**Golf putting demonstration robot**

**Who and why**
- A science centre's events team wants a wheeled robot with a human-like upper body that finds a golf ball, putts it with both hands and follows it with its head.
- The team has one technician with hand tools and a bench. Faults must be reachable between shows.

**Volume and cost**
- One robot a year.
- Up to €60,000 for material, bought parts and outside work.

**Must fit**
- An ordinary half-mallet putter: 610 mm long, about 0.46 kg, grip 22 mm across.
- Standard balls, 42.7 mm and 46 g.
- The hall's 24 V DC supply and wired network.

**Size and mass**
- 1.1 to 1.45 m tall, so that the back row sees it.
- Base within 650 × 500 mm.
- Passes an 850 mm doorway while holding the putter.
- At most 60 kg, lifted by two people.

**Performance**
- Holds 1 kg in each hand with the arms stretched out.
- Putts a ball at least 0.8 m on indoor turf.
- Drives at 0.4 m/s or more on turf and hard floors, and climbs a 1 in 20 ramp.
- Runs one hour away from the supply, and recharges without being opened.

**Environment and safety**
- Dry halls, 10 to 30 °C.
- Notices people and objects in its way.
- Visitors' fingers stay out of drives and electronics.
- An attendant can stop it by hand. Releasing the stop must not restart it, and the large arm joints must not drop.

**Maker**
- A prototype builder with machining, sheet metal, welding, printing, woodworking and electronics. Casting, moulding, extrusion, forging and finishing come from regular suppliers.

# The design

**What the brief means in numbers**

I budget 48 kg: platform and wheel drives 9, batteries 10, column 13, chest 8, arms 6.6, head 1.5. The worst arm load is an arm straight out with 1 kg in the hand. About the shoulder that is (2 × 0.16 + 1.1 × 0.43 + 0.2 × 0.62 + 1 × 0.66) × 9.81 = 15.5 N m. Both arms together, with the shoulders 35 mm in front of the waist axis, tilt the waist with about 34 N m.

**1. One axis makes the stroke**

Swinging the club with both arms would put twelve axes in a closed loop at impact, where their errors fight each other. Instead the arms hold a pose and the waist turns. The ball lies 584 mm from the waist axis, so 90°/s gives a head speed of 1.57 × 0.584 = 0.92 m/s. If the ball then rolls at that speed and turf slows it at 0.5 m/s², it goes 0.85 m.

Each arm has six axes, so the hand sets the club's position and all its angles. With five, one angle would follow from the others.

**2. Strain wave gears, one size of large motor used five times**

Planetary gears cost less, but 0.25° of backlash at 584 mm is 2.5 mm at the club face. All waist and arm axes therefore have strain wave reducers with their own output bearings.

The waist and the four shoulder axes use the same 90 W motor and belt, which saves on variety and spares. Straight into a 120:1 reducer it gives 0.105 × 120 × 0.8 = 10 N m, too little for the 15.5 needed. A 2:1 belt doubles that.

| Axis | Needs, N m | Rated, N m |
|---|---|---|
| Waist | 20 accelerates about 1.5 kg m² to full speed within 6° | 20 |
| Shoulder pitch, roll | 15.5 | 20 |
| Upper-arm twist, elbow | 6.3, forearm level with 1 kg | 10 |
| Forearm twist, wrist | 2.4, putter held level by one hand, its 0.32 kg head at 0.60 m | 3.3, 3.5 |
| Wheel | 1.8 on the ramp | 4 |

The neck uses two bought servos with bus control.

**3. Two driven wheels, weight behind them**

Omnidirectional wheels would drive sideways, but their small rollers suit turf badly. Two 100 mm wheels, 304 mm apart, turn the robot on the spot. At 570°/s they give 0.5 m/s.

On the ramp the slope takes 471 × 0.05 = 24 N, and turf drag at a tenth of the weight 47 N. The wheels give 2 × 4 / 0.05 = 160 N. With the mass about 95 mm behind the axle and 0.55 m up, the wheels carry some 235 N there, and up to 60 N less if the nose castors bear, so they need a friction of 0.3 to 0.4.

The rear castors are preloaded to 400 N and act as rigid feet. The nose castors are soft, 20 N and 3 N/mm, so that they don't lift the wheels off at the foot of a ramp.

**4. A stepped column that can be rebuilt**

A welded frame would be stiff, but every bracket would have to be settled beforehand, and welding distorts it. For one robot I bolt up 38 lengths of slotted aluminium profile, 20 mm and at the base 30 mm. Slot nuts let panels and brackets find their places. The tiers hold batteries, power electronics and the computer, then narrow to the waist.

The computer's shelf is shorter than the bay under it, which would leave 29 mm open above at the rear, so the lower bay's rear panel folds inward over this gap.

Four lead batteries, 10 kg in all, give 24 V and 15 Ah. Lithium would save several kilograms. Lead is cheaper and lies low, but the mass limit is near: if the finished robot weighs over 60 kg, lithium must take its place.

**5. A chest that is a box of plates**

Two 7.94 mm bulkheads stand on a 6.35 mm floor and carry the pitch drives. A 3.04 mm lid closes the box. Windows in the floor let air to the motors. The grille before the driver boards folds back under them, where 40 mm would otherwise be open, and is perforated there too.

**6. Arm links that can't slip**

Each link is a 6061 plate with a ribbed foot, four screws and two dowels. At the arm plate's slot about 12 N m remains. Two strips 11 mm wide and 8 mm thick have 235 mm³, so the stress is 51 MPa without counting the ribs. 6061-T6 yields at about 275 MPa.

The dowel seats are drilled and reamed through the mating piece. That needs no costly jig, but each pair stays together.

Each elbow's potentiometer stands on a printed guard round the lower end of the belt. The guard's ledge closes the end of the arm cover, which would leave 17 mm open beside the belt.

**7. Holding an ordinary putter**

Each hand has a saddle and a cap lined with rubber. Four screws draw them metal to metal, which squeezes the rubber by a fixed amount. The rubber also takes up small differences between the arms.

**8. Cables, stop and senses**

- The loom passes through the hollow waist reducer in a turning tube of 17 mm bore. Its ten cables fill 23% of that.
- Arm leads lie in open notches, so they go in with their plugs on.
- Five like boards drive three motors each.
- Two cameras look for ball and hole. A range finder on the platform watches the way.
- The stop button drops a relay, which closes eleven spring brakes and cuts motor power. Only a separate reset button picks it up again.

**Making one robot**

- Laser-cut 5052 sheet, folded or rolled where needed: panels, trays, grilles and arm covers. No tooling.
- Laser-cut 6061 plate, finished on the mill where seats need it: platform, chest plates, waist plates.
- Milled 6061: link plates, palms, bearing blocks, motor brackets.
- Turned: housings, flanges, hubs and turntable in 6061, axles in stainless steel.
- Sawn 6063 profile, drilled in jigs: frame and edge bars.
- PA12 from the powder printer, painted: head, chest shell, guards. A mould can't pay for one set.
- Routed ABS top pad, carved foam hand pads.
- Bought: motors, reducers, belts, bearings, castors, batteries, charger, computer, sensors.

**Assembly and service**

1. Build the wheel modules and bolt them to the platform from below. They come out the same way.
2. Add base rails, tray, posts and batteries. Each pair of batteries slides out sideways.
3. Erect the column tier by tier, slot nuts first, then fit electronics and loom.
4. Build the waist drive on its plate, tension its belt, fit its shroud and set it on the gables. Close the column.
5. Add guide tube, turntable, chest floor and bulkheads.
6. Fit lid, neck, boards, grille and head.
7. Build each arm on the bench from its marked pairs, then hang it and fit its covers.
8. Clamp the putter, then fit the hand pads.

**Check against the brief**

- Height 1.1 to 1.45 m: met, 1.29 m.
- Base 650 × 500 mm: met, 558 × 450 mm over scanner foot and handles.
- Doorway 850 mm: met, about 620 mm over the arms at address and 740 mm with the club lifted.
- Mass 60 kg: to be weighed. The budget is 48 kg, but the pieces as drawn come nearer to 55 kg.
- Lifted by two people: not shown. The handles sit 0.23 m up and the centre of mass 0.55 m, so the robot can tip about them. Higher handles or a second hold on the column must be worked out.
- 1 kg in each hand: to be tested. The shoulder needs 15.5 of its 20 N m with the budgeted masses, a sum to be redone with the arms' real weights, and the waist bearing's tilting load is still to be confirmed with its supplier.
- Putter and ball: met. The clamps' 21 mm bore squeezes the 22 mm grip by 1 mm, and the 26 mm high face reaches past the ball's centre at 21 mm.
- Supply and network: met. The charger takes 27.6 × 4 / 24 = 4.6 A plus losses through a 12 A socket, and a data socket leads to the computer.
- Faults reachable between shows: to be tested. Panels come off with hex keys.
- Putt of 0.8 m: to be tested. The margin is thin; if the ball stops short, the waist must turn faster than 90°/s.
- 0.4 m/s and the ramp: 0.5 m/s by calculation, grip on turf to be tested.
- One hour: to be tested. At 60% usable, 360 Wh allows an average of 216 W.
- Recharging closed: met, through a rear socket.
- Halls up to 30 °C: to be tested with all covers on, above all the motor bridges while an arm is held out.
- Finding ball and hole, noticing obstacles: to be tested. The case hides the rear from the range finder, so reversing needs a second sensor or must be barred.
- Fingers: missed. Waist, shoulder and elbow belts have guards and the boards stand behind 5 mm mesh, but the contactor and computer bays are open in front, the contactor bay also above, where the shelf starts 60 mm behind the bay's front, and the model has no covers for these openings. Flat panels on the posts would stand in the way: when an arm swings back 13° from address, its hand reaches into the upper bay and the club into the lower one. It has to be worked out how far the covers and the parts behind them must move back, or how far the shoulders may swing while the club is held, with the main switch still in reach. Beside each elbow plate, between collar and guard, 22.5 - 14.5 = 8 mm stays open, against 12 mm for the usual test finger. The weak spot is the 24 mm slot in each elbow's collar, where the forearm's cables come out: a finger can touch the closed end of the elbow motor there, though the plate keeps it from the belt. The wheel belts have no guards in the model yet and need them, as a hand can reach them under the platform, 74 mm above the floor. Before release both bays must be closed to fingers, the test at 30 °C run with their covers on, and every opening tried with test fingers, a child's too. Until then a barrier must keep visitors out of arm's reach.
- Stop without restart: provided, to be tested. Waist, shoulders, upper-arm twists and elbows have brakes. Forearm twists and wrists have none and rely on their gears and the shared club.
- €60,000: not costed. Quotes are needed, first for the 13 reducers and 15 motors. The shared motor size, lead batteries, stock profile and absence of moulds serve it.

Other trade-offs: the arms roll inward only 7° before the chest is near, wrists reach their full range only with the hands apart, and a spare link means a new pair.

design.py (build123d, millimetres) builds the pieces and their assembly, and ends with product, the parts list, where each made piece names the folder of its shop programs. Part 1 of 5:

FILE: design.py
"""CANDY-05, a golf-putting robot: wheeled platform, profile column, turning chest, two six-axis arms, pan and tilt head."""

import functools
import math
from collections import namedtuple
from contextlib import contextmanager

from build123d import *


# The robot faces -x and its left side is -y. The waist axis is x = y = 0.

# ---- Stock, threads and fits
MESH_T, PANEL_T, TRAY_T, LID_T = 1.21, 1.52, 2.28, 3.04
BRACKET_T, FLOOR_T, PLATE_T, GABLE_T = 4.76, 6.35, 7.94, 9.53
LINK_T, WRIST_T = 8, 6
PITCH = {2.5: 0.45, 3: 0.5, 4: 0.7, 5: 0.8}
CLEAR = {2.5: 2.9, 3: 3.4, 4: 4.5, 5: 5.5}
COUNTERBORE = {2.5: 4.8, 3: 6, 4: 7.5, 5: 9}
LEAD_IN, PILOT_PLAY, SEAT_GRIP, SEAT_PLAY = 0.5, 0.03, 0.01, 0.02  # SEAT_GRIP: N7 and k6 at the ball bearings; SEAT_PLAY: H7 at the neck's outer ring
DOWEL_HOLE, DOWEL_SEAT, DOWEL_DEPTH = 3.02, 2.98, 6  # a 3 mm dowel is pressed into its seat and slips into its hole
PERF_D, PERF_PITCH, WINDOW_R = 5, 9, 12
STANDOFF_HOLE, STANDOFF_H, CLINCH_HOLE, INSERT_HOLE = 4.2, 8, 5.4, 4
HEAD_HOLE, GLUE_PLAY = 11, 0.04  # HEAD_HOLE: a panel comes off over the heads of the frame's screws

# ---- Slotted profiles: size, slot, lip, cavity, core, bore
Profile = namedtuple("Profile", "size slot lip cavity core bore")
P20, P30 = Profile(20, 6, 1.8, 11, 7.8, 4.2), Profile(30, 8, 2.2, 16.5, 12, 6.8)
CORE_THREAD = 16

# ---- Platform
PLATFORM_TOP = 82
PLATFORM_LOW = PLATFORM_TOP - PLATE_T
NOSE_X, NOSE_Y, CHEEK_X, PLATFORM_Y, TAIL_X, TAIL_R = -285, 62, -200, 208, 258, 45
BAR, BAR_WALL, BAR_PROUD, BAR_SCREW = 25.4, 3.175, 10, 17
LONG_BAR, SHORT_BAR, SIDE_BAR_X = 170, 115, -112
BAR_HOLES = {LONG_BAR: 110, SHORT_BAR: 70}
TAIL_BAR = (TAIL_X - 10, 130)
SKIRT_X, SKIRT_LOW, SKIRT_W, SKIRT_HOLES, SKIRT_SCREW_Z = -218, 34, 14, 144, 56
CASTORS = [(145, -168), (145, 168), (-235, -70), (-235, 70)]
CASTOR_BALL, CASTOR_HOLES = 25, 54
SCANNER_X, SCANNER_W, SCANNER_H, SCANNER_MOUNT_T, SCANNER_HOLES = -224, 70, 72, 16, (48, 44)
SCANNER_FEET, SCANNER_Z = 28, 2

# ---- Wheel drives
WHEEL_X, WHEEL_Y, WHEEL_D, WHEEL_W, RIM_D = -100, 152, 100, 26, 84
AXLE_D, AXLE_PIN, PIN_WAY = 12, 3.98, 5.2  # the cross pin's hole is reamed 0.02 under
BLOCK_L, BLOCK_W, BLOCK_LOW, BLOCK_HOLES, BLOCK_LIP = 34, 56, 18.5, 46, 3
BLOCK_Y = 135
WHEEL_PULLEY_Y, MOTOR_BRACKET_Y, MOTOR_BRACKET_W, BRACKET_EARS, BRACKET_SLOTS = 97, 76, 48, (80, 9), 66
KEYS, KEY_L = {12: (4, 2.5)}, 14  # DIN 6885, by shaft: width and height, depth in the shaft
WHEEL_BEARING = (12, 17.1, 28, 8)  # 6001: bore, inner ring, outside, width
RETAINER_R = 17

# ---- Column: post centres, member lengths and the levels that follow from them
FRONT_X, REAR_X, CASE_Y, COLUMN_Y = -192, 182, 165, 120
BAY_FRONT_X, BAY_REAR_X, UPPER_X = -132, 153, 72
SIDE_RAIL_Y, SIDE_RAIL_SCREWS = 185, (-160, 95)
FRONT_RAIL, REAR_RAIL = 400, 350
CASE_POST, BOX_POST, BAY_POST, UPPER_POST = 135, 115, 163, 222
TRAY_Z = PLATFORM_TOP + P30.size
CASE_Z = TRAY_Z + TRAY_T
DECK_Z = CASE_Z + CASE_POST
BOX_Z = DECK_Z + TRAY_T
SHELF_Z = BOX_Z + BOX_POST + P20.size
BAY_Z = SHELF_Z + TRAY_T
SLOPE_Z = BAY_Z + BAY_POST
CROSS_DROP, SIDE_DROP = 10, 22  # rail centres under the top of their posts, so that the screws pass each other
UPPER_Z = SLOPE_Z - SIDE_DROP + P20.size / 2
GABLE_Z = UPPER_Z + UPPER_POST + P20.size
CROSSBAR_Z, GABLE_SCREW_Z = UPPER_Z + 115, UPPER_Z + 198
FRONT_SLOPE, REAR_SLOPE = 30, 38
STRUT_SCREWS = {FRONT_SLOPE: (12, 78), REAR_SLOPE: (12, 92)}
SLOPE_SCREWS = (14, 80)
GABLE_H, GABLE_TOP_Y, GABLE_FOOT_Y, GABLE_RELIEF, GABLE_LEG = 90, 80, 128, 3.5, 56
WAIST_PLATE_Z = GABLE_Z + GABLE_H
WAIST_PLATE_SCREW_Y = 60
MESH_SCREWS = (12, 86)
MID_X = (FRONT_X + REAR_X) / 2

# ---- Panels and what they carry
PANEL_LOW_Z, PANEL_SCREW_Z, SIDE_SCREW_Z = 139, 149, SHELF_Z + 14
BRACKET_HOLES = (13, 14)  # a corner bracket's, along its foot and up its back
HANDLE_HOLES, HANDLE_D, HANDLE_REACH, NOTCH_SCREW_X, CATCH_X, CATCH_W = 140, 16, 42, 92, 140, 25
POST_FOOT, POST_FOOT_HOLE = (21, 54), 14
BLUE_Y, BLUE_H, BLUE_SCREWS = 178, 114, (25, 90)
WALL_SCREWS = (10, 105)
FRONT_SCREWS_Z, GABLE_PANEL_SCREW = (CROSSBAR_Z + 24, GABLE_Z - 32), (44, GABLE_H - 14)
REAR_COVER_TOP, REAR_COVER_SCREWS, STOP_Z = GABLE_Z - 22, (CROSSBAR_Z + 30, CROSSBAR_Z + 60), 700
RESET_AT, RESET_HOLE = (60, STOP_Z), 16.2
INLETS, INLET_Z, INLET_PLUG = (30, 70), 160, (15, 48)  # M12 x 1 sockets for supply and network
FLOOR_CABLES = [(370, 110), (455, 175), (515, 150), (555, 55), (600, -20)], [(370, 155), (465, 225), (540, 205), (605, 130), (640, 25)]
FAN, FAN_T, FAN_HOLES, FAN_Z, FAN_GUARD_T = 60, 25, 50, 470, 1.6
BATTERY, BATTERY_Y, STRAP_W, STRAP_FOOT, STRAP_LIP = (151, 65, 94), 138, 25, 16, 14  # 12 V 7.5 Ah
POST_D, POST_H, BOOT_W, BOOT_H, BOOT_NOSE = 7, 5, 12, 7, 10
COMPUTER, COMPUTER_X, COMPUTER_HOLES = (150, 170, 70), 5, (120, 186)
PORTS = {"12 V": (-69, 22), "range finder": (-51, 22), "base bus": (-69, 50), "network": (-51, 50), "chest bus": (-25, 22), "left camera": (-5, 22), "right camera": (15, 22), "loudspeaker": (35, 22), "fan": (55, 50)}
PORT, PORT_PLUG = (14, 8, 6), 40  # a port's recess, and how far its plug stands out
CONVERTER, CONVERTER_X, CONVERTER_HOLES, CHARGER_AT = (110, 78, 36), (-90, 70), 92, (25, 48)
BOARD, BOARD_HOLES, BOARD_T = (110, 66), (102, 58), 1.6
MOTOR_PLUGS, BUS_PLUGS, CAN_PLUGS, POT_PLUG, PLUG_H = [(-32, -26), (0, -26), (32, -26)], [(-39, 27), (-25, 27)], [(22, 28), (38.5, 28)], (49, 14), 10
POWER_PLUGS = {"battery": (-36, 26), "contactor": (-16, 26), "neck": (6, 27), "stop": (24, 28), "coil": (38, 28), "reset": (46, 17),
               "base": (-39, -27), "left": (-24, -27), "right": (-9, -27), "12 V": (8, -27), "5 V": (23, -27), "logic": (38, -27)}
BOX_HOLE_X = (-10, 150)
BOX_BOARD_X, BOX_MID_Z = (-90, 70), BOX_Z + BOX_POST / 2
CONTACTOR_X, CONTACTOR_Y, CONTACTOR_H, CONTACTOR_HOLES, CONTACTOR_FEET = -150, 30, 44, 56, 60
FUSE_AT, FUSE_HOLES = (-168, -72), 44
LOOM_HOLE, LOOM_X, LOOM_Y, SCANNER_LOOM = 36, 135, -60, (14, 48)
DECK_HOLE, DECK_HOLES = 60, [(-70, 0), (120, 0)]

# ---- Drives
Reducer = namedtuple("Reducer", "size d length pilot circle screw count out_d out_circle out_screw spigot shaft stub bore")
SIZE_20 = Reducer(20, 90, 32, 50, 78, 5, 6, 66, 52, 5, 34, 30, 24, 21)
SIZE_17 = Reducer(17, 64, 30, 36, 55, 4, 6, 46, 35, 4, 20, 8, 24, 0)
SIZE_14 = Reducer(14, 54, 28, 30, 46, 3, 4, 38, 28, 4, 14, 8, 19.5, 3.4)
SIZE_11 = Reducer(11, 40, 22, 24, 34, 2.5, 4, 27, 19, 3, 10, 8, 17.5, 0)
INLINE_14, INLINE_11 = SIZE_14._replace(shaft=12, stub=5, bore=4), SIZE_11._replace(shaft=10, stub=4, bore=4)
OUTPUT_PROUD, SPIGOT_L, OUTPUT_THREAD = 1.5, 2.5, 11
GUIDE_D, GUIDE_BORE, GUIDE_COLLAR, GUIDE_LOW = 20, 17, (28, 3), -31  # the tube that lines the waist's hollow shaft
Motor = namedtuple("Motor", "d length boss circle screw shaft stub encoder brake")  # brake: diameter and length
MOTOR_90, GEARMOTOR = Motor(35, 71, 13, 26, 3, 6, 22, 14, (34, 24)), Motor(42, 120, 28, 35, 4, 12, 29, 12, (31, 24))
MOTOR_70, MOTOR_20 = Motor(32, 72, 14, 21, 2.5, 4, 20, 14, (26, 14)), Motor(26, 57, 10, 17, 2.5, 4, 18, 14, None)
MOTOR_40, MOTOR_15 = Motor(42, 34, 16, 28, 3, 5, 19.5, 7, (20, 11)), Motor(32, 25, 10, 22, 3, 5, 17.5, 14, None)
Belt = namedtuple("Belt", "pitch teeth width gap")  # gap: from the plate to the pulleys
BELT_213, BELT_200, BELT_140 = Belt(3, 71, 9, 3), Belt(2, 100, 6, 2.5), Belt(2, 70, 6, 2.5)
WHEEL_BELT = Belt(5, 56, 15, 3)  # pulls 126 N at the rated torque and 251 N at the peak, of the 365 N that it bears
SMALL_TEETH, LARGE_TEETH, PULLEY_RIM, FLAT = 20, 40, 1.5, 0.5
BELT_TRAVEL, MOTOR_TRAVEL, SLOT_PLAY = 3, 2, 0.2  # to tension a belt: how far a motor's plate slides, and a motor in its link
MOTOR_SPACER, MOTOR_PLATE_HOLES, MOTOR_PLATE_W = 18, 48, 40

# ---- Shells: the ends along x, half width, height over and under the spine, taper of width and height, fullness (2 is an ellipsoid), and the spine's height, rise and bow
Egg = namedtuple("Egg", "nose tail width over under taper fullness spine")
EGG_SECTION = 2.2

# ---- Chest
TURNTABLE_D, TURNTABLE_T, TURNTABLE_SKIRT, TURNTABLE_SPIGOT = 140, 8.5, 18, 40
WAIST_Z = WAIST_PLATE_Z + PLATE_T
TURNTABLE_Z = WAIST_Z + SIZE_20.length + OUTPUT_PROUD
CHEST_Z = TURNTABLE_Z + TURNTABLE_T
CHEST_FRONT, CHEST_BACK, CHEST_Y, BULKHEAD_H = -141, 118, 206.5, 144
LID_Z = CHEST_Z + FLOOR_T + BULKHEAD_H
CHEST_TOP = LID_Z + LID_T
BULKHEAD_SCREWS_X, BULKHEAD_SCREWS_Z = (-66, 68), (CHEST_Z + 18, CHEST_Z + 136)
SIDE_COVER_SCREWS = [(x, CHEST_Z + z) for x in (-86, 76) for z in (36, 138)]
SEAMS_X, SEAM, TONGUE = (-95, 84), 0.6, 19  # the front and back panels fold round the corners to meet the side covers
SHOULDER_HOLE, ARM_LOOM = 68, (-102, CHEST_Z + 107)
GRILLE_X, GRILLE_Y, GRILLE_WING = -184, 124, 50
CHEST_BOARDS = [(y, CHEST_Z + z) for y in (-58, 58) for z in (41, 113)]
BOARD_LOOM, BOARD_LOOM_HOLE = (126, CHEST_Z + 77), 26
UNDER_X, UNDER_Y, UNDER_H, UNDER_FLANGE, UNDER_SCREW_Y = 80, (138, 208), 37, 14, 192
PAD_T, PAD_SKIN, PAD_EDGE, PAD_Y, PAD_BACK, CHIN_ROOM, CHIN_X = 12, 3, 8, 200, 100, 206, -14
SHELL_Z, SHELL_WALL, SHELL_SCREWS = 883, 2.5, [(y, z) for y in (-60, 60) for z in (945, 1050)]
SHELL = Egg(3, 222, 114, 68, 0, (0.16, 0.25), 2.5, (0, 0, 0))

# ---- Arms
SHOULDER_X, SHOULDER_Y, SHOULDER_Z = -35, 268, 1022
YOKE_Y, ROLL_DROP, ARM_PLATE_X = 50, 35, 17
BULKHEAD_Y = SHOULDER_Y - YOKE_Y - LINK_T - OUTPUT_PROUD - SIZE_17.length
BULKHEAD_MID = BULKHEAD_Y - PLATE_T / 2
ROLL_PLATE_X = ARM_PLATE_X + LINK_T + OUTPUT_PROUD + SIZE_17.length
GUARD_H, GUARD_WALL, GUARD_SCREWS = 19.5, 1.6, [(35, -4.5), (35, 4.5)]
UPPER_ARM, FOREARM, ELBOW_OFFSET = 250, 280, 18
ARM_PLATE_L, FOREARM_PLATE_L = 104, 100
ARM_HOUSING, FOREARM_HOUSING, HOUSING_WEB = (80, 14), (64, 12), 5
ELBOW_FLANGE_D, WRIST_FLANGE_D, FLANGE_T, WRIST_RIM = 77, 67.5, 10, (58, 26)
ELBOW_PLATE_Y, WRIST_PLATE_Y = 14.5, 10.5
ELBOW_PLATE_L = UPPER_ARM - ARM_PLATE_L - ARM_HOUSING[1] - SIZE_14.length - OUTPUT_PROUD - FLANGE_T
WRIST_PLATE_L = FOREARM - FOREARM_PLATE_L - FOREARM_HOUSING[1] - SIZE_11.length - OUTPUT_PROUD - FLANGE_T
FOREARM_PLATE_Y = SIZE_14.length + OUTPUT_PROUD - ELBOW_PLATE_Y + LINK_T / 2
# Each link plate stands on a foot with two ribs, four screws and two dowels. Across the plate: the plate's middle, the foot's middle, the pitch of the screws;
# along its edge: the pitch of the screws and of the dowels; a rib's width, its length at full height and in all; the screws, their length and the metal under their heads
Foot = namedtuple("Foot", "plate middle rows span pins rib land length screw screw_l seat")
YOKE_FOOT = Foot(YOKE_Y + LINK_T / 2, YOKE_Y - 3, 14, 52, 52, 8, 14, 30, 4, 16, LINK_T)
ARM_FOOT = Foot(ARM_PLATE_X + LINK_T / 2, ARM_PLATE_X - 10, 28, 42, 42, 8, 14, 76, 4, 16, 7)
ELBOW_FOOT = Foot(ELBOW_PLATE_Y + LINK_T / 2, ELBOW_PLATE_Y + LINK_T / 2, 15, 40, 40, 8, 14, 14, 4, 12, 6)
FOREARM_FOOT = Foot(FOREARM_PLATE_Y, FOREARM_PLATE_Y, 11, 28, 16, 6, 12, 40, 3, 12, 6)
WRIST_FOOT = Foot(WRIST_PLATE_Y + WRIST_T / 2, WRIST_PLATE_Y - 6, 18, 34, 34, 6, 12, 56, 3, 12, 5)
# A foot's dowel seats are drilled and reamed through the holes of the piece that it stands on, screwed on; the two stay a marked pair
PINNED_PAIRS = [["Shoulder yoke", "Roll plate"], ["Arm plate", "Arm housing"], ["Elbow plate", "Elbow flange"], ["Forearm plate", "Forearm housing"], ["Wrist plate", "Wrist flange"]]
ARM_COVER_TOP, ARM_COVER_NOTCH, ELBOW_GAP, ARM_COVER_ARC = 8, 36, 36, 178
FOREARM_COVER, FOREARM_COVER_ARC, FOREARM_COVER_SCREW, WRIST_NOTCH = (35, 292), 358, 18, (30, 72)
COVER_SCREW_ANGLE, COLLAR_D, COLLAR_T, COLLAR_SCREW = 45, 78, 6, 14
ARM_NOTCH, FOREARM_NOTCH, CAP_SLOT = (29.5, 20), (24, 9), (25, 22)  # open ways that the leads are laid into with their plugs on: from this radius, so wide
POT_HOLES, POT_SPACER = 43, 14
PALM_Z, PALM_WINDOW = SIZE_11.length + OUTPUT_PROUD - WRIST_PLATE_Y, (26, 30)  # the window lies under the saddle, between its screws
GRIP_D, LINER_T, SADDLE_H, SADDLE_W, SADDLE_L, SADDLE_HOLES, CAP_EAR, CAP_WALL = 22, 1.5, 18, 48, 38, (40, 24), 6, 3
GRIP_SQUEEZE = 1  # with the cap drawn down on its saddle: 9% of the rubber of liner and grip
CLAMP_AT = {"left": -39, "right": 2}  # along the club, from where it crosses the forearms' axes
PAD_D, PAD_AT, PAD_HOLLOW, PAD_ROOM = 105, 54, 39, 4.5
SLIT_W, SLIT_Y, SLIT_D, SLIT_AT = 1.5, -15, 100, (36, -78)
CLUB_LIE, CLUB_BUTT, CLUB_GRIP, CLUB_HEEL, PUTTER_HEAD, TOE_UP = 25.5, -60, 205, 536, (112, 46, 26), 5
BALL_D, BALL_AT, IMPACT, PUTT = 42.7, (-512, -280), 3.5, 1000  # the face meets the ball after so many more degrees of the waist

# ---- Neck and head, from the head's underside on the pan axis
HEAD_Z, TILT_Z, HEAD_WALL = 1102, 69, 2.5
NECK_BEARING = (25, 28.8, 37, 7)  # 6805
NECK_RING_D, NECK_FOOT_D, NECK_RING_H, NECK_FOOT_H, NECK_HOLES = 48, 64, 14, 6, 38
NECK_PILOT, NECK_FLOOR, SPINDLE_BORE = 18, 4, 6.03  # the pan servo's boss is centred in the ring
SPINDLE_D, SPINDLE_TOP, SPINDLE_HOLES, SPINDLE_SCREW_Z = 42, 4, (14, 22), -4
SERVO, SERVO_AXIS, HORN_D, HORN_Y, HORN_HOLES = (52, 36, 34), 14, 24, 21, 16
CHEEK_W, NECK_TIE_Z = 26, 16
HEAD_PLATE_Z = TILT_Z + SERVO[2] / 2
HEAD_POSTS = [(x, y) for x in (-34, 48) for y in (-58, 58)]
SERVO_HOLES = [(x, y) for x in (-6, 30) for y in (-11, 11)]
EYE_Y, EYE_Z, CAMERA_X, CAMERA, LENS_D, LENS_X = 48, 72, -80, (30, 28, 28), 17, -116
SPEAKER_X, NECK_LOOM, NECK_LOOM_HOLE = -66, (52, 0), 16
EYE_SEAT, EYE_YAW, EYE_OVAL = (-108, 47), 38, (63, 45)
JAW_Z, JAW_SLOPE, MOUTH_GAP = 50, 7, 1
SOUND_SLOT, SOUND_CENTRE, SOUND_ANGLES = (3, 52), (-70, 0, 70), (32, 39, 46)  # the slots fan out from the centre of the chin's curve, square to its wall
HEAD = Egg(-134, 190, 93.5, 100, 76, (-0.32, -0.26), 2.3, (91, 28, 17))
EAR = Egg(-50, 92, 21, 33, 33, (-0.2, -0.35), 2.3, (4, 9, 5))
EAR_Y, EAR_Z, EAR_YAW = 104, 82, 7
EAR_SCREWS, EAR_SCREW_TILT = [(-12, 93, 76), (24, 88, 86)], 35

# ---- Cables, by their diameter
MAIN_LEAD, FEED_LEAD, THIN_LEAD = 4.5, 2.5, 1.6  # one silicone core of 6 mm2, of 1.5 mm2 and of 0.25 mm2
LARGE_CABLE, ELBOW_CABLE, SMALL_CABLE = 5, 4, 3  # two motor cores of 0.75, 0.34 and 0.25 mm2, with thin cores for brake and encoder
BUS_CABLE, INLET_CABLE, TWIN_CABLE = 4, 5, 3  # five cores of 0.25 mm2; two of 1 mm2, or the network's eight; two of 0.5 mm2

WAIST_TURN, NECK_TURN = 22, 24
SHOULDER_PITCH, SHOULDER_ROLL, ARM_TWIST, ELBOW_BEND = 27, 8, 83, 59

X, Y, Z = Vector(1, 0, 0), Vector(0, 1, 0), Vector(0, 0, 1)
SIDES = (-1, 1)


def frame(origin, z=Z, x=None):
    """The place at origin whose z and x axes point as given."""
    z = Vector(z)
    return Plane(origin, x_dir=x or (Y if abs(z.X) > 0.9 else X - z * z.X), z_dir=z).location


def way(place, direction):
    return Plane(place).from_local_coords(Vector(direction)) - place.position


def polar(r, angle):
    return r * math.cos(math.radians(angle)), r * math.sin(math.radians(angle))


def circle_of(d, count, first=None):
    return [polar(d / 2, (180 / count if first is None else first) + 360 * k / count) for k in range(count)]


def grid(dx, dy, at=(0, 0)):
    return [(at[0] + i * dx / 2, at[1] + j * dy / 2) for i in (SIDES if dx else (0,)) for j in (SIDES if dy else (0,))]


def mirrored(half):
    """A whole outline from its half on the +x side."""
    return half + [(-x, y) for x, y in half[::-1] if x]


def pulley_d(belt, teeth):
    return belt.pitch * teeth / math.pi


def centres(belt):
    """The centre distance at which a stock belt is tight."""
    free = belt.pitch * (belt.teeth - (SMALL_TEETH + LARGE_TEETH) / 2)
    return (free + math.sqrt(free**2 - 2 * pulley_d(belt, LARGE_TEETH - SMALL_TEETH) ** 2)) / 4


# ---- The left arm's frames in the chest; the right arm is its mirror image
PITCH_FRAME = Pos(SHOULDER_X, -SHOULDER_Y, SHOULDER_Z) * Rot(0, SHOULDER_PITCH, 0)
ROLL_FRAME = PITCH_FRAME * Pos(0, 0, -ROLL_DROP) * Rot(-SHOULDER_ROLL, 0, 0)
TWIST_FRAME = ROLL_FRAME * Pos(0, 0, -UPPER_ARM) * Rot(0, 0, -ARM_TWIST)
ELBOW_FRAME = TWIST_FRAME * Pos(-ELBOW_OFFSET, 0, 0) * Rot(0, ELBOW_BEND, 0)
ELBOW_MOTOR_ANGLE = math.degrees(math.acos(ELBOW_OFFSET / centres(BELT_200)))
CLUB_DOWN = way(Rot(0, CLUB_LIE, 0), -Z)
FOREARM_DOWN = way(ELBOW_FRAME, -Z)
HAND_FRAME = frame((ELBOW_FRAME * Pos(ELBOW_OFFSET, 0, -FOREARM)).position, CLUB_DOWN.cross(FOREARM_DOWN).normalized(), FOREARM_DOWN)  # x to the fingers, z along the wrist axis
CLUB_ANGLE = CLUB_DOWN.get_angle(FOREARM_DOWN)
CLUB_Z = PALM_Z + LINK_T + SADDLE_H
CLUB_X = -(HAND_FRAME * Pos(0, 0, CLUB_Z)).position.Y / FOREARM_DOWN.Y  # the club lies in the chest's middle plane
ON_CLUB = Pos(CLUB_X, 0) * Rot(0, 0, -CLUB_ANGLE)  # in the palm: x runs down the club

# ---- Features, used inside BuildPart
def block(xs, ys, zs, mode=Mode.ADD):
    with Locations(tuple(sum(v) / 2 for v in (xs, ys, zs))):
        Box(*(abs(v[1] - v[0]) for v in (xs, ys, zs)), mode=mode)


def rod(d, z0, z1, at=((0, 0),), on=Location(), mode=Mode.ADD):
    with Locations(*[on * Pos(x, y, (z0 + z1) / 2) for x, y in at]):
        Cylinder(d / 2, abs(z1 - z0), mode=mode)


def bore(d, z0, z1, at=((0, 0),), on=Location()):
    rod(d, z0, z1, at, on, Mode.SUBTRACT)


def holes(d, at):
    with Locations(*at):
        Hole(d / 2)


def turned(outline, on=Location(), mode=Mode.ADD):
    """Revolves an outline of (radius, z) about z."""
    add(on * Solid.revolve(Face(Wire.make_polygon([(r, 0, z) for r, z in outline])), 360, Axis.Z), mode=mode)


def keyseat(d, z0, z1):
    """In a shaft's +x side, with round ends."""
    width, depth = KEYS[d]
    extrude(Plane.YZ.offset(d / 2 - depth) * Pos(0, (z0 + z1) / 2) * outline(square((-width / 2, width / 2), ((z0 - z1) / 2, (z1 - z0) / 2)), width / 2 - 0.01), d, dir=X, mode=Mode.SUBTRACT)


def pilot(d, z0, z1, at=(0, 0)):
    """An H7 bore through a plate, with a lead-in at both ends."""
    r = d / 2
    turned([(0, z0), (r + LEAD_IN, z0), (r, z0 + LEAD_IN), (r, z1 - LEAD_IN), (r + LEAD_IN, z1), (0, z1)], Pos(*at), Mode.SUBTRACT)


def tapped(size, depth, places):
    """Blind threads; each place's z points out of the metal."""
    drill, end = (size - PITCH[size]) / 2, depth + 3 * PITCH[size]
    for place in places:
        turned([(0, 0), (size / 2, 0), (size / 2, -depth), (drill, -depth), (drill, -end), (0, -end - 0.6 * drill)], place, Mode.SUBTRACT)


def case_seat(r, t, turn=0, at=(0, 0)):
    """Pilot and threads for a reducer's case, in a plate that lies about z = 0."""
    pilot(r.pilot, -t / 2, t / 2, at)
    holes(r.screw, [(at[0] + x, at[1] + y) for x, y in circle_of(r.circle, r.count, 180 / r.count + turn)])


def output_holes(r, dowel_hole=DOWEL_SEAT):
    holes(CLEAR[r.out_screw], circle_of(r.out_circle, r.count))
    holes(dowel_hole, [(r.out_circle / 2, 0)])


def output_seat(r, t):
    pilot(r.spigot, -t / 2, t / 2)
    output_holes(r)


def motor_seat(m, t, at=(0, 0), turn=0):
    pilot(m.boss, -t / 2, t / 2, at)
    holes(CLEAR[m.screw], [(at[0] + x, at[1] + y) for x, y in circle_of(m.circle, 3, turn)])


def motor_slots(m, t, distance, angle=0):
    """The motor slides along its belt. One screw stands inside the belt's loop and two beyond it, where a key reaches them."""
    with BuildSketch(mode=Mode.PRIVATE) as s:
        with Locations(Rot(0, 0, angle) * Pos(distance, 0)):
            SlotCenterToCenter(MOTOR_TRAVEL, m.boss + SLOT_PLAY)
            with Locations(*circle_of(m.circle, 3, 180)):
                SlotCenterToCenter(MOTOR_TRAVEL, CLEAR[m.screw])
    extrude(s.sketch, t / 2, both=True, mode=Mode.SUBTRACT)


def foot_screws(f):
    return grid(f.rows, f.span, (f.middle, 0))


def foot_dowels(f):
    return grid(0, f.pins, (f.middle, 0))


def foot_half(f):
    return (f.span + f.rib) / 2


def ribs(f, t, end):
    """end: the plate's end face, with z out of the metal and with x and y as on the piece that it stands on."""
    low, high = (f.middle + k * (f.rows + f.rib) / 2 for k in SIDES)
    side = [(low, 0), (low, -f.land), (f.plate - t / 2, -f.length), (f.plate + t / 2, -f.length), (high, -f.land), (high, 0)]
    for s in SIDES:
        extrude(end * Pos(0, s * f.span / 2) * Plane.XZ.location * outline(dict.fromkeys(side)), f.rib / 2, both=True)


def foot_holes(f, end):
    tapped(f.screw, f.screw_l - f.seat + 1, [end * Pos(*q) for q in foot_screws(f)])
    bore(DOWEL_SEAT, -DOWEL_DEPTH, 0, foot_dowels(f), end)


def foot_seat(f, z0, z1):
    """The holes for a foot, with counterbores from z0 to z1."""
    holes(CLEAR[f.screw], foot_screws(f))
    holes(DOWEL_HOLE, foot_dowels(f))
    bore(COUNTERBORE[f.screw], z0, z1, foot_screws(f))


def notch(size, angle):
    """The outline of an open way in a rim."""
    return Rot(0, 0, angle) * outline(square((size[0], size[0] + 20), (-size[1] / 2, size[1] / 2)), 4)


def outline(points, radius=0):
    wire = Wire.make_polygon([(*p, 0) for p in points])
    face = Face(wire.fillet_2d(radius, wire.vertices()) if radius else wire)
    return face if face.normal_at().Z > 0 else -face


def ring(d, at):
    return Wire.make_circle(d / 2, Plane((*at, 0)))


def perforation(xs, ys, clear_of=()):
    """Staggered hole centres that fill a field, leaving lands round screws."""
    rise = PERF_PITCH * math.sqrt(3) / 2
    rows, count = int((ys[1] - ys[0] - PERF_D) / rise) + 1, int((xs[1] - xs[0] - PERF_D) / PERF_PITCH) + 1
    spots = [(sum(xs) / 2 + (i + j % 2 / 2 - (count - 1) / 2) * PERF_PITCH, sum(ys) / 2 + (j - (rows - 1) / 2) * rise) for j in range(rows) for i in range(count - j % 2)]
    return [p for p in spots if all(math.dist(p, q) > 9 for q in clear_of)]


def wall(points, t, drilled=(), on=Location(), radius=0, windows=()):
    """A flat stretch of sheet from z = 0 to t; drilled: (diameter, centres) for each size of hole; windows: (xs, ys) of each."""
    inner = [ring(d, p) for d, at in drilled for p in at] + [outline(square(*w), WINDOW_R).outer_wire() for w in windows]
    return on * Solid.extrude(Face(outline(points, radius).outer_wire(), inner), (0, 0, t))


def square(xs, ys):
    return [(xs[0], ys[0]), (xs[1], ys[0]), (xs[1], ys[1]), (xs[0], ys[1])]


def fold(edge, xs, angle, t):
    """A bend of inside radius t along the x axis of edge, whose y points off the sheet; up for a positive angle. Gives the bend and the place of the next wall."""
    z = 2 * t if angle > 0 else -t
    section = Face(Wire.make_polygon([(x, 0, h) for x, h in square(xs, (0, t))]))
    bend = Solid.revolve(section, abs(angle), Axis((0, 0, z), X * math.copysign(1, angle)))
    return edge * bend, edge * Pos(0, 0, z) * Rot(angle, 0, 0) * Pos(0, 0, -z)


def edge_at(x, y, angle):
    """The edge of a wall through (x, y); angle 0 leaves toward +y, -90 toward +x."""
    return Pos(x, y) * Rot(0, 0, angle)


def panel(points, drilled, t=PANEL_T, radius=0, windows=()):
    with BuildPart() as p:
        add(wall(points, t, drilled, radius=radius, windows=windows))
    return p.part


# ---- Lofted shells
def oval(angle, power):
    """A point of the unit superellipse."""
    c, s = polar(1, angle)
    r = (abs(c) ** power + abs(s) ** power) ** (-1 / power)
    return r * c, r * s


@functools.cache
def egg(e, inset=0.0):
    """A smooth body along x, or the room inside it. With nothing under the spine it is a half, whose room is open below."""
    sections = []
    for k in range(27):
        u, size = oval(176.5 - k * 173 / 26, e.fullness)
        x = (e.nose + e.tail) / 2 + u * ((e.tail - e.nose) / 2 - inset)
        spine = e.spine[0] + e.spine[1] * u + e.spine[2] * u * u
        width, over, under = (size * (v * (1 + taper * u) - inset) for v, taper in ((e.width, e.taper[0]), (e.over, e.taper[1]), (e.under, e.taper[1])))
        drop = 0.2 * inset * size * (not e.under)
        arch = lambda high: Edge.make_spline([Vector(x, width * c, spine - drop + high * s) for c, s in (oval(15 * j, EGG_SECTION) for j in range(13))], [Z * high * math.radians(15) * j for j in (1, -1)], parameters=list(range(13)), scale=False)
        sections.append(Wire([arch(over + drop), arch(-under) if e.under else Edge.make_line((x, -width, spine - drop), (x, width, spine - drop))]))
    return Solid.make_loft(sections)


# ---- Platform and wheel drives
def edge_bars():
    """Length and place of each edge bar: x along it, y inward from its outer face, z = 0 at the platform's underside."""
    cheek = Vector(CHEEK_X - NOSE_X, PLATFORM_Y - NOSE_Y).normalized()
    edges = [(SHORT_BAR, NOSE_X, 0, -X)]
    for s in SIDES:
        edges += [(SHORT_BAR, (NOSE_X + CHEEK_X) / 2, s * (NOSE_Y + PLATFORM_Y) / 2, Vector(-cheek.Y, s * cheek.X)), (LONG_BAR, SIDE_BAR_X, s * PLATFORM_Y, Y * s)]
        edges += [(SHORT_BAR, TAIL_BAR[0] - BAR_PROUD, s * TAIL_BAR[1], X)]
    return [(length, frame(Vector(x, y, PLATFORM_LOW) + out * BAR_PROUD, Z, Z.cross(out))) for length, x, y, out in edges]


def wheel_module(s):
    """On the axle's line at the middle of the robot: z outward, x toward the motor. The two modules are alike, turned half round."""
    return frame((WHEEL_X, 0, WHEEL_D / 2), Y * s, X * -s)


def module_screws(s):
    """Threads in the platform, reached from below: the bearing block's, then the motor bracket's."""
    return (grid(BLOCK_HOLES, 0, (WHEEL_X, s * (BLOCK_Y - BLOCK_L / 2))), grid(BRACKET_SLOTS, 0, (WHEEL_X - s * centres(WHEEL_BELT), s * (MOTOR_BRACKET_Y - LINK_T / 2))))


CASE_POSTS = [(x, s * CASE_Y) for x in (FRONT_X, REAR_X) for s in SIDES]
BOX_POSTS = [(x, s * COLUMN_Y) for x in (FRONT_X, REAR_X) for s in SIDES]
BAY_POSTS = [(x, s * COLUMN_Y) for x in (BAY_FRONT_X, BAY_REAR_X) for s in SIDES]
RAIL_SCREWS = [(x, s * SIDE_RAIL_Y) for x in SIDE_RAIL_SCREWS for s in SIDES]
SCANNER_SCREWS = grid(0, SCANNER_FEET, (SCANNER_X + SCANNER_MOUNT_T / 2, 0))
POST_FOOT_SCREWS = grid(0, 2 * (CASE_Y + P20.size / 2 + POST_FOOT_HOLE), (REAR_X, 0))
STRAP_SCREWS = [(MID_X + k * (BATTERY[0] + PANEL_T + STRAP_FOOT / 2 + 2), s * BATTERY_Y) for k in SIDES for s in SIDES]


def make_platform():
    with BuildPart() as p:
        with BuildSketch() as s:
            Polygon(*[(x, y) for y, x in mirrored([(NOSE_Y, NOSE_X), (PLATFORM_Y, CHEEK_X), (PLATFORM_Y, TAIL_X)])][::-1], align=None)
            fillet(s.vertices().group_by(Axis.X)[-1], TAIL_R)
            with Locations(*grid(0, 2 * WHEEL_Y, (WHEEL_X, 0))):
                RectangleRounded(WHEEL_D - 2, WHEEL_W + 6, 4, mode=Mode.SUBTRACT)
            with Locations((88, 0)):
                RectangleRounded(146, 250, 20, mode=Mode.SUBTRACT)  # takes out weight
            with Locations((65, 0)):
                RectangleRounded(100, 320, 20, mode=Mode.SUBTRACT)
            with Locations((WHEEL_X + 15, 0)):
                RectangleRounded(150, 112, 12, mode=Mode.SUBTRACT)  # passes the motor leads
            with Locations(*grid(0, 2 * WHEEL_PULLEY_Y - pulley_w(WHEEL_BELT), (WHEEL_X, 0))):
                RectangleRounded(104, pulley_w(WHEEL_BELT) + 2, 4, mode=Mode.SUBTRACT)  # for the belts
        extrude(amount=PLATE_T)
        holes(CLEAR[5], CASE_POSTS + RAIL_SCREWS + SCANNER_SCREWS)
        holes(5, [q for at in CASTORS for q in castor_screws(at)] + [q for side in SIDES for q in module_screws(side)[0]])
        holes(4, [tuple((at * Pos(*q)).position)[:2] for length, at in edge_bars() for q in grid(BAR_HOLES[length], 0, (0, BAR_SCREW))] + [q for side in SIDES for q in module_screws(side)[1]] + POST_FOOT_SCREWS)
    return p.part


def castor_screws(at):
    return grid(0, CASTOR_HOLES, at) if at[0] > 0 else [(at[0] + x, at[1] + y) for x, y in circle_of(CASTOR_HOLES, 2, math.copysign(60, at[1]))]


def edge_bar(length):
    with BuildPart() as p:
        block((-length / 2, length / 2), (0, BAR), (-BAR, 0))
        block((-length, length), (BAR_WALL, 2 * BAR), (BAR_WALL - BAR, -BAR_WALL), Mode.SUBTRACT)
        bore(CLEAR[4], -BAR_WALL, 0, grid(BAR_HOLES[length], 0, (0, BAR_SCREW)))
        bore(9, -BAR, BAR_WALL - BAR, grid(BAR_HOLES[length], 0, (0, BAR_SCREW)))  # for the screw and its driver
        bore(CLEAR[4], -BAR_WALL, 0, grid(BAR_HOLES[length], 0), frame((0, 0, -BAR / 2), -Y))
    return p.part


def make_long_edge_bar():
    with BuildPart() as p:
        add(edge_bar(LONG_BAR))
        bore(3, -BAR_WALL, 0, grid(SKIRT_HOLES, 0), frame((0, 0, SKIRT_SCREW_Z - PLATFORM_LOW), -Y))
    return p.part


def make_short_edge_bar():
    return edge_bar(SHORT_BAR)


SKIRT_SCREWS = grid(SKIRT_HOLES, 0, (SIDE_BAR_X, SKIRT_SCREW_Z))


def make_wheel_skirt():
    """In the product's x and z: a strip under the long edge bar, which turns up to guard the platform's corner."""
    (front, z), (rear, _) = SKIRT_SCREWS
    top, half = SKIRT_LOW + SKIRT_W, SKIRT_W / 2
    lug = lambda x: [(x + half, z + half), (x - half, z + half), (x - half, top)]
    return panel([(SKIRT_X, SKIRT_LOW), (rear + half, SKIRT_LOW), *lug(rear), (front + half, top), *lug(front), (SKIRT_X + SKIRT_W, top), (SKIRT_X + SKIRT_W, PLATFORM_LOW), (SKIRT_X, PLATFORM_LOW)], [(CLEAR[3], SKIRT_SCREWS)], TRAY_T, 2)


HANG = PLATFORM_LOW - WHEEL_D / 2  # from the axle's line up to the platform
UPRIGHT = frame((0, 0, 0), Y)


def make_bearing_block():
    r = (WHEEL_BEARING[2] - SEAT_GRIP) / 2
    with BuildPart() as p:
        extrude(outline(square((-BLOCK_W / 2, BLOCK_W / 2), (-BLOCK_LOW, HANG))), BLOCK_L)
        turned([(0, 0), (r - 2, 0), (r - 2, BLOCK_LIP), (r, BLOCK_LIP), (r, BLOCK_L - LEAD_IN), (r + LEAD_IN, BLOCK_L), (0, BLOCK_L)], mode=Mode.SUBTRACT)
        tapped(4, 10, [Pos(x, y, BLOCK_L) for x, y in grid(2 * RETAINER_R, 0)])
        bore(CLEAR[5], -BLOCK_LOW, HANG, grid(BLOCK_HOLES, 0), Pos(0, 0, BLOCK_L / 2) * UPRIGHT)
    return p.part


def bracket_slots():
    with BuildSketch(Plane(UPRIGHT), mode=Mode.PRIVATE) as s:
        with Locations(*grid(BRACKET_SLOTS, 0)):
            SlotCenterToCenter(BELT_TRAVEL, CLEAR[4])
    return s.sketch


def make_motor_bracket():
    w, (ears, ear_t) = MOTOR_BRACKET_W / 2, BRACKET_EARS
    with BuildPart() as p:
        with BuildSketch() as s:
            add(outline(mirrored([(w - 12, -w), (w, 12 - w), (w, HANG - ear_t), (ears / 2, HANG - ear_t), (ears / 2, HANG)])))
            fillet([s.vertices().sort_by_distance((k * w, HANG - ear_t))[0] for k in SIDES], 3.3)
        extrude(amount=LINK_T / 2, both=True)
        motor_seat(GEARMOTOR, LINK_T, turn=90)
        extrude(bracket_slots(), HANG, dir=Y, mode=Mode.SUBTRACT)  # belt tension
    return p.part


# Axle and hub, along z from the middle of the robot
HUB_IN, HUB_OUT, HUB_BOSS = WHEEL_Y - WHEEL_W / 2, WHEEL_Y + WHEEL_W / 2, 24
AXLE_END, AXLE_PIN_Z = WHEEL_PULLEY_Y - WHEEL_BELT.width - 2 * PULLEY_RIM, HUB_OUT - 6
AXLE_KEYSEAT = AXLE_END - 6, WHEEL_PULLEY_Y
AXLE_R, HUB_SEAT_R = (AXLE_D + SEAT_GRIP) / 2, AXLE_D / 2 - 0.01  # k6 in the bearings, g6 in the hub
AXLE = [(0, AXLE_END), (AXLE_R - LEAD_IN, AXLE_END), (AXLE_R, AXLE_END + LEAD_IN), (AXLE_R, BLOCK_Y), (7.9, BLOCK_Y), (7.9, HUB_IN), (HUB_SEAT_R, HUB_IN), (HUB_SEAT_R, HUB_OUT - LEAD_IN), (HUB_SEAT_R - LEAD_IN, HUB_OUT), (0, HUB_OUT)]
HUB = [(AXLE_D / 2 + LEAD_IN, HUB_IN), (RIM_D / 2 - LEAD_IN, HUB_IN), (RIM_D / 2, HUB_IN + LEAD_IN), (RIM_D / 2, HUB_OUT - LEAD_IN), (RIM_D / 2 - LEAD_IN, HUB_OUT), (AXLE_D / 2, HUB_OUT), (AXLE_D / 2, HUB_IN + LEAD_IN)]


def make_axle():
    with BuildPart() as p:
        turned(AXLE)
        bore(AXLE_PIN, -AXLE_D, AXLE_D, on=frame((0, 0, AXLE_PIN_Z), X))
        keyseat(AXLE_D, *AXLE_KEYSEAT)
    return p.part


def make_wheel_hub():
    with BuildPart() as p:
        turned(HUB)
        holes(23, circle_of(52, 4))
        bore(AXLE_PIN, -HUB_BOSS / 2, HUB_BOSS / 2, on=frame((0, 0, AXLE_PIN_Z), X))
        for k in SIDES:
            turned([(0, HUB_BOSS / 2 - 0.3 * PIN_WAY), (PIN_WAY / 2, HUB_BOSS / 2), (PIN_WAY / 2, RIM_D), (0, RIM_D)], frame((0, 0, AXLE_PIN_Z), X * k), Mode.SUBTRACT)  # the way in for the cross pin
    return p.part


def make_scanner_mount():
    with BuildPart() as p:
        with BuildSketch() as s:
            add(outline(square((-SCANNER_W / 2 - 3, SCANNER_W / 2 + 3), (PANEL_T, SCANNER_Z + SCANNER_H))))
            fillet(s.vertices().group_by(Axis.Y)[-1], 5)
        extrude(amount=SCANNER_MOUNT_T)
        holes(CLEAR[4], grid(*SCANNER_HOLES, (0, SCANNER_Z + SCANNER_H / 2)))
        bore(COUNTERBORE[4], SCANNER_MOUNT_T - 6, SCANNER_MOUNT_T, grid(*SCANNER_HOLES, (0, SCANNER_Z + SCANNER_H / 2)))
        holes(12, [(0, SCANNER_LOOM[1])])
        tapped(5, 12, [frame((x, PANEL_T, SCANNER_MOUNT_T / 2), -Y) for x, _ in grid(SCANNER_FEET, 0)])
    return p.part


def make_scanner_foot():
    r, middle = SCANNER_W / 2 + 3, SCANNER_X - SCANNER_W / 2 - 2.5
    with BuildPart() as p:
        with BuildSketch():
            add(outline(square((middle, SCANNER_X + SCANNER_MOUNT_T), (-r, r))))
            with Locations((middle, 0)):
                Circle(r)
        extrude(amount=PANEL_T)
        holes(CLEAR[5], SCANNER_SCREWS)
    return p.part


# ---- Frame members, each along z from 0
def profile_outline(s):
    h, web = s.size / 2, s.size * 0.053
    half = [(h - 1, h), (s.slot / 2, h), (s.slot / 2, h - s.lip), (s.cavity / 2, h - s.lip), (s.cavity / 2, s.cavity / 2 + web), (s.core / 2 - web, s.core / 2)]
    side = mirrored(half)
    return [(x * c - y * n, x * n + y * c) for c, n in ((1, 0), (0, 1), (-1, 0), (0, -1)) for x, y in side]


def member(s, length, threads=(), across_x=(), across_y=()):
    """threads: the ends (0 or length) whose core is tapped M5; across_x, across_y: screw holes, by their distance from the start."""
    with BuildPart() as p:
        add(wall(profile_outline(s), length, [(s.bore, [(0, 0)])]))
        for end in threads:
            bore(5, end, abs(end - CORE_THREAD))
        for axis, spots in ((X, across_x), (Y, across_y)):
            for z in spots:
                bore(CLEAR[5], -s.size, s.size, on=frame((0, 0, z), axis))
    return p.part


BASE_SIDE_RAIL = REAR_X - FRONT_X - P30.size
CASE_CROSS_RAIL, CASE_SIDE_RAIL = 2 * CASE_Y - P20.size, REAR_X - FRONT_X - P20.size
TOP_RAIL, CROSSBAR, BAY_SIDE_RAIL, UPPER_RAIL = REAR_X - FRONT_X + P20.size, 2 * COLUMN_Y - P20.size, BAY_REAR_X - BAY_FRONT_X - P20.size, 2 * UPPER_X + P20.size


def make_front_base_rail():
    return member(P30, FRONT_RAIL, across_x=[FRONT_RAIL / 2 + s * CASE_Y for s in SIDES])


def make_rear_base_rail():
    return member(P30, REAR_RAIL, across_x=[REAR_RAIL / 2 + s * CASE_Y for s in SIDES])


def make_base_side_rail():
    return member(P30, BASE_SIDE_RAIL)


def make_case_post():
    return member(P20, CASE_POST, [0], [CASE_POST - SIDE_DROP], [CASE_POST - CROSS_DROP])


def make_case_cross_rail():
    return member(P20, CASE_CROSS_RAIL, [0, CASE_CROSS_RAIL], [CASE_CROSS_RAIL / 2 + s * COLUMN_Y for s in SIDES])


def make_case_side_rail():
    return member(P20, CASE_SIDE_RAIL, [0, CASE_SIDE_RAIL], across_y=[CASE_SIDE_RAIL / 2 + s * HANDLE_HOLES / 2 for s in SIDES])


def make_box_post():
    return member(P20, BOX_POST, [0, BOX_POST])


def make_top_rail():
    return member(P20, TOP_RAIL, across_x=[x - FRONT_X + P20.size / 2 for x in (FRONT_X, BAY_FRONT_X, BAY_REAR_X, REAR_X)])


def make_bay_post():
    return member(P20, BAY_POST, [0], [BAY_POST - SIDE_DROP], [BAY_POST - CROSS_DROP])


def make_crossbar():
    return member(P20, CROSSBAR, [0, CROSSBAR])


def make_bay_side_rail():
    return member(P20, BAY_SIDE_RAIL, [0, BAY_SIDE_RAIL], [s * UPPER_X - BAY_FRONT_X - P20.size / 2 for s in SIDES])


def make_upper_post():
    return member(P20, UPPER_POST, [0, UPPER_POST], across_y=[CROSSBAR_Z - UPPER_Z, GABLE_SCREW_Z - UPPER_Z])


def make_upper_rail():
    return member(P20, UPPER_RAIL, across_x=[P20.size / 2, UPPER_RAIL - P20.size / 2])


def strut_place(slope, y=0):
    """The foot of a strut's centre line: z up the strut, x inward."""
    k, x = (1, BAY_FRONT_X) if slope == FRONT_SLOPE else (-1, BAY_REAR_X)
    half = P20.size / 2
    return frame((x + k * (half / math.cos(math.radians(slope)) - half), y, SLOPE_Z), Z, X * k) * Rot(0, slope, 0)


def strut_length(slope):
    return (abs(strut_place(slope).position.X) - UPPER_X - P20.size / 2) / math.sin(math.radians(slope))


def on_strut(slope, inward, along):
    spot = (strut_place(slope) * Pos(inward, 0, along)).position
    return spot.X, spot.Z


def strut(slope):
    with BuildPart() as p:
        add(wall(profile_outline(P20), strut_length(slope) + 60, [(P20.bore, [(0, 0)])], Pos(0, 0, -30)))
        split(bisect_by=Plane(Rot(0, -slope, 0)), keep=Keep.TOP)
        split(bisect_by=Plane(Pos(0, 0, strut_length(slope)) * Rot(0, 90 - slope, 0)), keep=Keep.BOTTOM)
    return p.part


def make_front_strut():
    return strut(FRONT_SLOPE)


def make_rear_strut():
    return strut(REAR_SLOPE)


GABLE_SLOPE = math.degrees(math.atan2(GABLE_FOOT_Y - GABLE_TOP_Y, GABLE_H - GABLE_RELIEF))
GABLE_SIDE = math.hypot(GABLE_FOOT_Y - GABLE_TOP_Y, GABLE_H - GABLE_RELIEF)


def make_waist_gable():
    inner = COLUMN_Y - P20.size / 2
    with BuildPart() as p:
        with BuildSketch():
            add(outline(mirrored([(inner, -GABLE_LEG), (inner, 0), (inner + 4, 0), (inner + 4, GABLE_RELIEF), (GABLE_FOOT_Y, GABLE_RELIEF), (GABLE_TOP_Y, GABLE_H)])))
            add(outline(mirrored([(86, 20 - GABLE_LEG), (86, 20), (56, GABLE_H - 28)]), 10), mode=Mode.SUBTRACT)
        extrude(amount=GABLE_T / 2, both=True)
        holes(4, grid(2 * GABLE_PANEL_SCREW[0], 0, (0, GABLE_PANEL_SCREW[1])))
        for s in SIDES:
            tapped(5, CORE_THREAD, [frame((s * inner, GABLE_SCREW_Z - GABLE_Z, 0), X * s)])
            tapped(4, 10, [frame((s * WAIST_PLATE_SCREW_Y, GABLE_H, 0), Y)])
            up, out = Vector(*polar(1, 90 + s * GABLE_SLOPE)), Vector(*polar(s, s * GABLE_SLOPE))
            tapped(3, 6, [frame(Vector(s * GABLE_FOOT_Y, GABLE_RELIEF) + up * d, out, Z) for d in MESH_SCREWS])
    return p.part


# ---- Shelves, in the product's x and y
HALF = P20.size / 2
CASE_OUTLINE = square((FRONT_X - HALF, REAR_X + HALF), (-CASE_Y - HALF, CASE_Y + HALF))
COMPUTER_SCREWS = grid(*COMPUTER_HOLES, (COMPUTER_X, 0))
CONTACTOR_SCREWS = grid(0, CONTACTOR_FEET, (CONTACTOR_X + 14, CONTACTOR_Y))
FUSE_SCREWS = grid(0, FUSE_HOLES, FUSE_AT)

CHARGER_SCREWS = grid(0, CONVERTER_HOLES, CHARGER_AT)


def make_battery_tray():
    return panel(CASE_OUTLINE, [(CLEAR[5], CASE_POSTS), (CLINCH_HOLE, STRAP_SCREWS)], TRAY_T, 2, [((FRONT_X + 18, REAR_X - 18), (-90, 90))])


def make_deck():
    return panel(CASE_OUTLINE, [(CLEAR[5], BOX_POSTS), (CLINCH_HOLE, CONTACTOR_SCREWS + FUSE_SCREWS + CHARGER_SCREWS), (DECK_HOLE, DECK_HOLES)], TRAY_T, 2, [((-25, 75), (-95, -20)), ((-20, 70), (16, 80))])  # air for the charger


def make_shelf():
    return panel(square((BAY_FRONT_X - HALF, BAY_REAR_X + HALF), (-COLUMN_Y - HALF, COLUMN_Y + HALF)), [(CLEAR[5], BAY_POSTS), (CLINCH_HOLE, COMPUTER_SCREWS), (LOOM_HOLE, [(LOOM_X, LOOM_Y)])], TRAY_T, 2,
                 [((COMPUTER_X - 62, COMPUTER_X + 62), (-72, 72))])  # air for the computer


def make_battery_strap():
    t, ys = PANEL_T, (-STRAP_W / 2, STRAP_W / 2)
    half, side = BATTERY[0] + 0.2 - t, BATTERY[1] / 2 + 0.2 - t
    with BuildPart() as p:
        parts = [wall(square((-half, half), ys), t)]
        for s in SIDES:
            for x, _ in grid(BATTERY[0], 0):
                arm = edge_at(x, s * side, 90 - 90 * s)
                bend, lip = fold(arm, ys, -90, t)
                parts += [wall(square(ys, (STRAP_W / 2 - side, 0)), t, on=arm), bend, wall(square(ys, (0, STRAP_LIP)), t, on=lip)]
            shoulder, leg = fold(edge_at(s * half, 0, -90 * s), ys, -90, t)
            heel, foot = fold(leg * Pos(0, BATTERY[2] - 3 * t), ys, 90, t)
            hole = abs(STRAP_SCREWS[0][0] - MID_X) - half - 3 * t
            parts += [shoulder, wall(square(ys, (0, BATTERY[2] - 3 * t)), t, on=leg), heel, wall(square(ys, (0, STRAP_FOOT - 3)), t, [(CLEAR[4], [(0, hole)])], foot)]
        add(parts)
    return p.part


def make_post_foot():
    """Its back lies on z = 0, with y up from the platform."""
    t, xs = TRAY_T, (-HALF, HALF)
    with BuildPart() as p:
        bend, foot = fold(edge_at(0, 2 * t, 180), xs, 90, t)
        add([wall(square(xs, (2 * t, POST_FOOT[1])), t, [(CLEAR[4], [(0, P30.size + BRACKET_HOLES[1])])]), bend, wall(square(xs, (0, POST_FOOT[0] - 2 * t)), t, [(CLEAR[4], [(0, POST_FOOT_HOLE - 2 * t)])], foot)])
    return p.part


def make_contactor_bracket():
    t, xs = TRAY_T, (-40, 40)
    with BuildPart() as p:
        bend, foot = fold(edge_at(0, 2 * t, 180), xs, 90, t)
        add([wall(mirrored([(40, 2 * t), (40, 62), (22, 80)]), t, [(CLINCH_HOLE, grid(CONTACTOR_HOLES, 0, (0, CONTACTOR_H)))]), bend, wall(square(xs, (0, 20)), t, [(CLEAR[4], grid(CONTACTOR_FEET, 0, (0, 14 - 2 * t)))], foot)])
    return p.part


# ---- Panels, seen from outside with y up; notches leave the bright frame in view
CASE_SIDE_SCREWS = grid(REAR_X - FRONT_X, 0, (0, DECK_Z - CROSS_DROP)), grid(REAR_X - FRONT_X, 0, (0, PANEL_SCREW_Z))
CASE_END_SCREWS = grid(2 * CASE_Y, 0, (0, DECK_Z - SIDE_DROP)), grid(2 * CASE_Y, 0, (0, PANEL_SCREW_Z - 12))
CATCH_SCREWS, NOTCH_SCREWS = (grid(2 * x, 0, (0, DECK_Z - SIDE_DROP)) for x in (CATCH_X, NOTCH_SCREW_X))
CASE_TAB_SCREW = (0, DECK_Z - CROSS_DROP)


def make_case_side_panel():
    w, notch = (REAR_X - FRONT_X) / 2 + HALF, HANDLE_HOLES / 2 + 11
    return panel(mirrored([(w, PANEL_LOW_Z), (w, DECK_Z), (notch, DECK_Z), (notch, DECK_Z - SIDE_DROP - HALF)]), [(HEAD_HOLE, CASE_SIDE_SCREWS[0]), (CLEAR[4], CASE_SIDE_SCREWS[1] + CATCH_SCREWS + NOTCH_SCREWS)])


def case_end(more=()):
    w, top = CASE_Y + HALF, DECK_Z - 14
    return panel(mirrored([(w, CASE_Z + 1), (w, PANEL_SCREW_Z), (w - 12, PANEL_SCREW_Z), (w - 12, top - 24), (w, top - 24), (w, top), (7, top), (7, DECK_Z - 4)]), [(CLEAR[5], CASE_END_SCREWS[0]), (CLEAR[4], CASE_END_SCREWS[1] + [CASE_TAB_SCREW]), *more])


def make_case_front_panel():
    return case_end([(SCANNER_LOOM[0], [(0, PLATFORM_TOP + SCANNER_LOOM[1])])])


def make_case_rear_panel():
    return case_end([(16.2, [(y, INLET_Z) for y in INLETS])])


def make_box_catch():
    return panel(square((-CATCH_W / 2, CATCH_W / 2), (-6, SIDE_DROP + TRAY_T)), [(CLEAR[4], [(0, 0)])], PANEL_T, 1)


BOX_WALL_SCREWS = [(s * (REAR_X - FRONT_X) / 2, z) for s in SIDES for z in WALL_SCREWS]


def box_wall(more):
    w = (REAR_X - FRONT_X) / 2 + HALF
    return panel(square((-w, w), (1, BOX_POST - 1)), [(CLEAR[4], BOX_WALL_SCREWS), (LOOM_HOLE, [(x, BOX_POST / 2) for x in BOX_HOLE_X]), more])


def make_left_box_wall():
    return box_wall((STANDOFF_HOLE, [q for x in BOX_BOARD_X for q in grid(*BOARD_HOLES, (x, BOX_POST / 2))]))


def make_right_box_wall():
    return box_wall((CLINCH_HOLE, [q for x in CONVERTER_X for q in grid(0, CONVERTER_HOLES, (x, BOX_POST / 2))]))


def make_blue_box():
    """The outer face lies on z = 0; top and ends fold inward."""
    t = MESH_T
    w, h, depth, end = TOP_RAIL / 2 - t, BLUE_H - 2 * t, BLUE_Y - COLUMN_Y - HALF - 2 * t - 0.5, BLUE_Y - COLUMN_Y + 8 - 2 * t
    with BuildPart() as p:
        bend, top = fold(edge_at(0, h, 0), (t - w, w - t), 90, t)
        parts = [wall(square((-w, w), (0, h)), t, [(PERF_D, perforation((3 - w, w - 3), (2, h - 3)))]), bend, wall(square((t - w, w - t), (0, depth)), t, [(PERF_D, perforation((3 - w, w - 3), (3, depth - 2)))], top)]
        for s in SIDES:
            xs = ((t - h) / 2, (h - t) / 2)
            bend, side = fold(edge_at(s * w, xs[1], -90 * s), xs, 90, t)
            screws = [(s * (xs[1] - z), end - 8) for z in BLUE_SCREWS]
            parts += [bend, wall(square(xs, (0, end)), t, [(CLEAR[4], screws), (PERF_D, perforation((xs[0] + 2, xs[1] - 2), (3, end - 2), screws))], side)]
        add(parts)
    return p.part


BLUE_Z = BOX_Z + 0.5
BOX_END_SCREWS = [(s * COLUMN_Y, BLUE_Z + z) for s in SIDES for z in BLUE_SCREWS]
BAY_NUTS_Z, UPPER_NUT_Z = (SIDE_SCREW_Z, SLOPE_Z - 36), GABLE_SCREW_Z + 14
BAY_REAR_SCREWS = grid(2 * COLUMN_Y, 0, (0, SLOPE_Z - SIDE_DROP)), [(s * COLUMN_Y, z) for s in SIDES for z in BAY_NUTS_Z]


def make_box_rear_panel():
    """The inner face lies on z = 0, with y up; the top folds inward over the gap between the posts and the shelf."""
    t, w, lid = PANEL_T, COLUMN_Y + HALF, COLUMN_Y - 6  # the lid passes between the heads of the posts' screws
    top, gap = SHELF_Z + 0.2 - t, REAR_X - BAY_REAR_X
    with BuildPart() as p:
        bend, back = fold(edge_at(0, top, 0), (-lid, lid), -90, t)
        add([wall(square((-w, w), (BLUE_Z, top)), t, [(CLEAR[4], BOX_END_SCREWS)]), bend, wall(square((-lid, lid), (0, gap + MESH_T - t - 0.5)), t, on=back)])
    return p.part
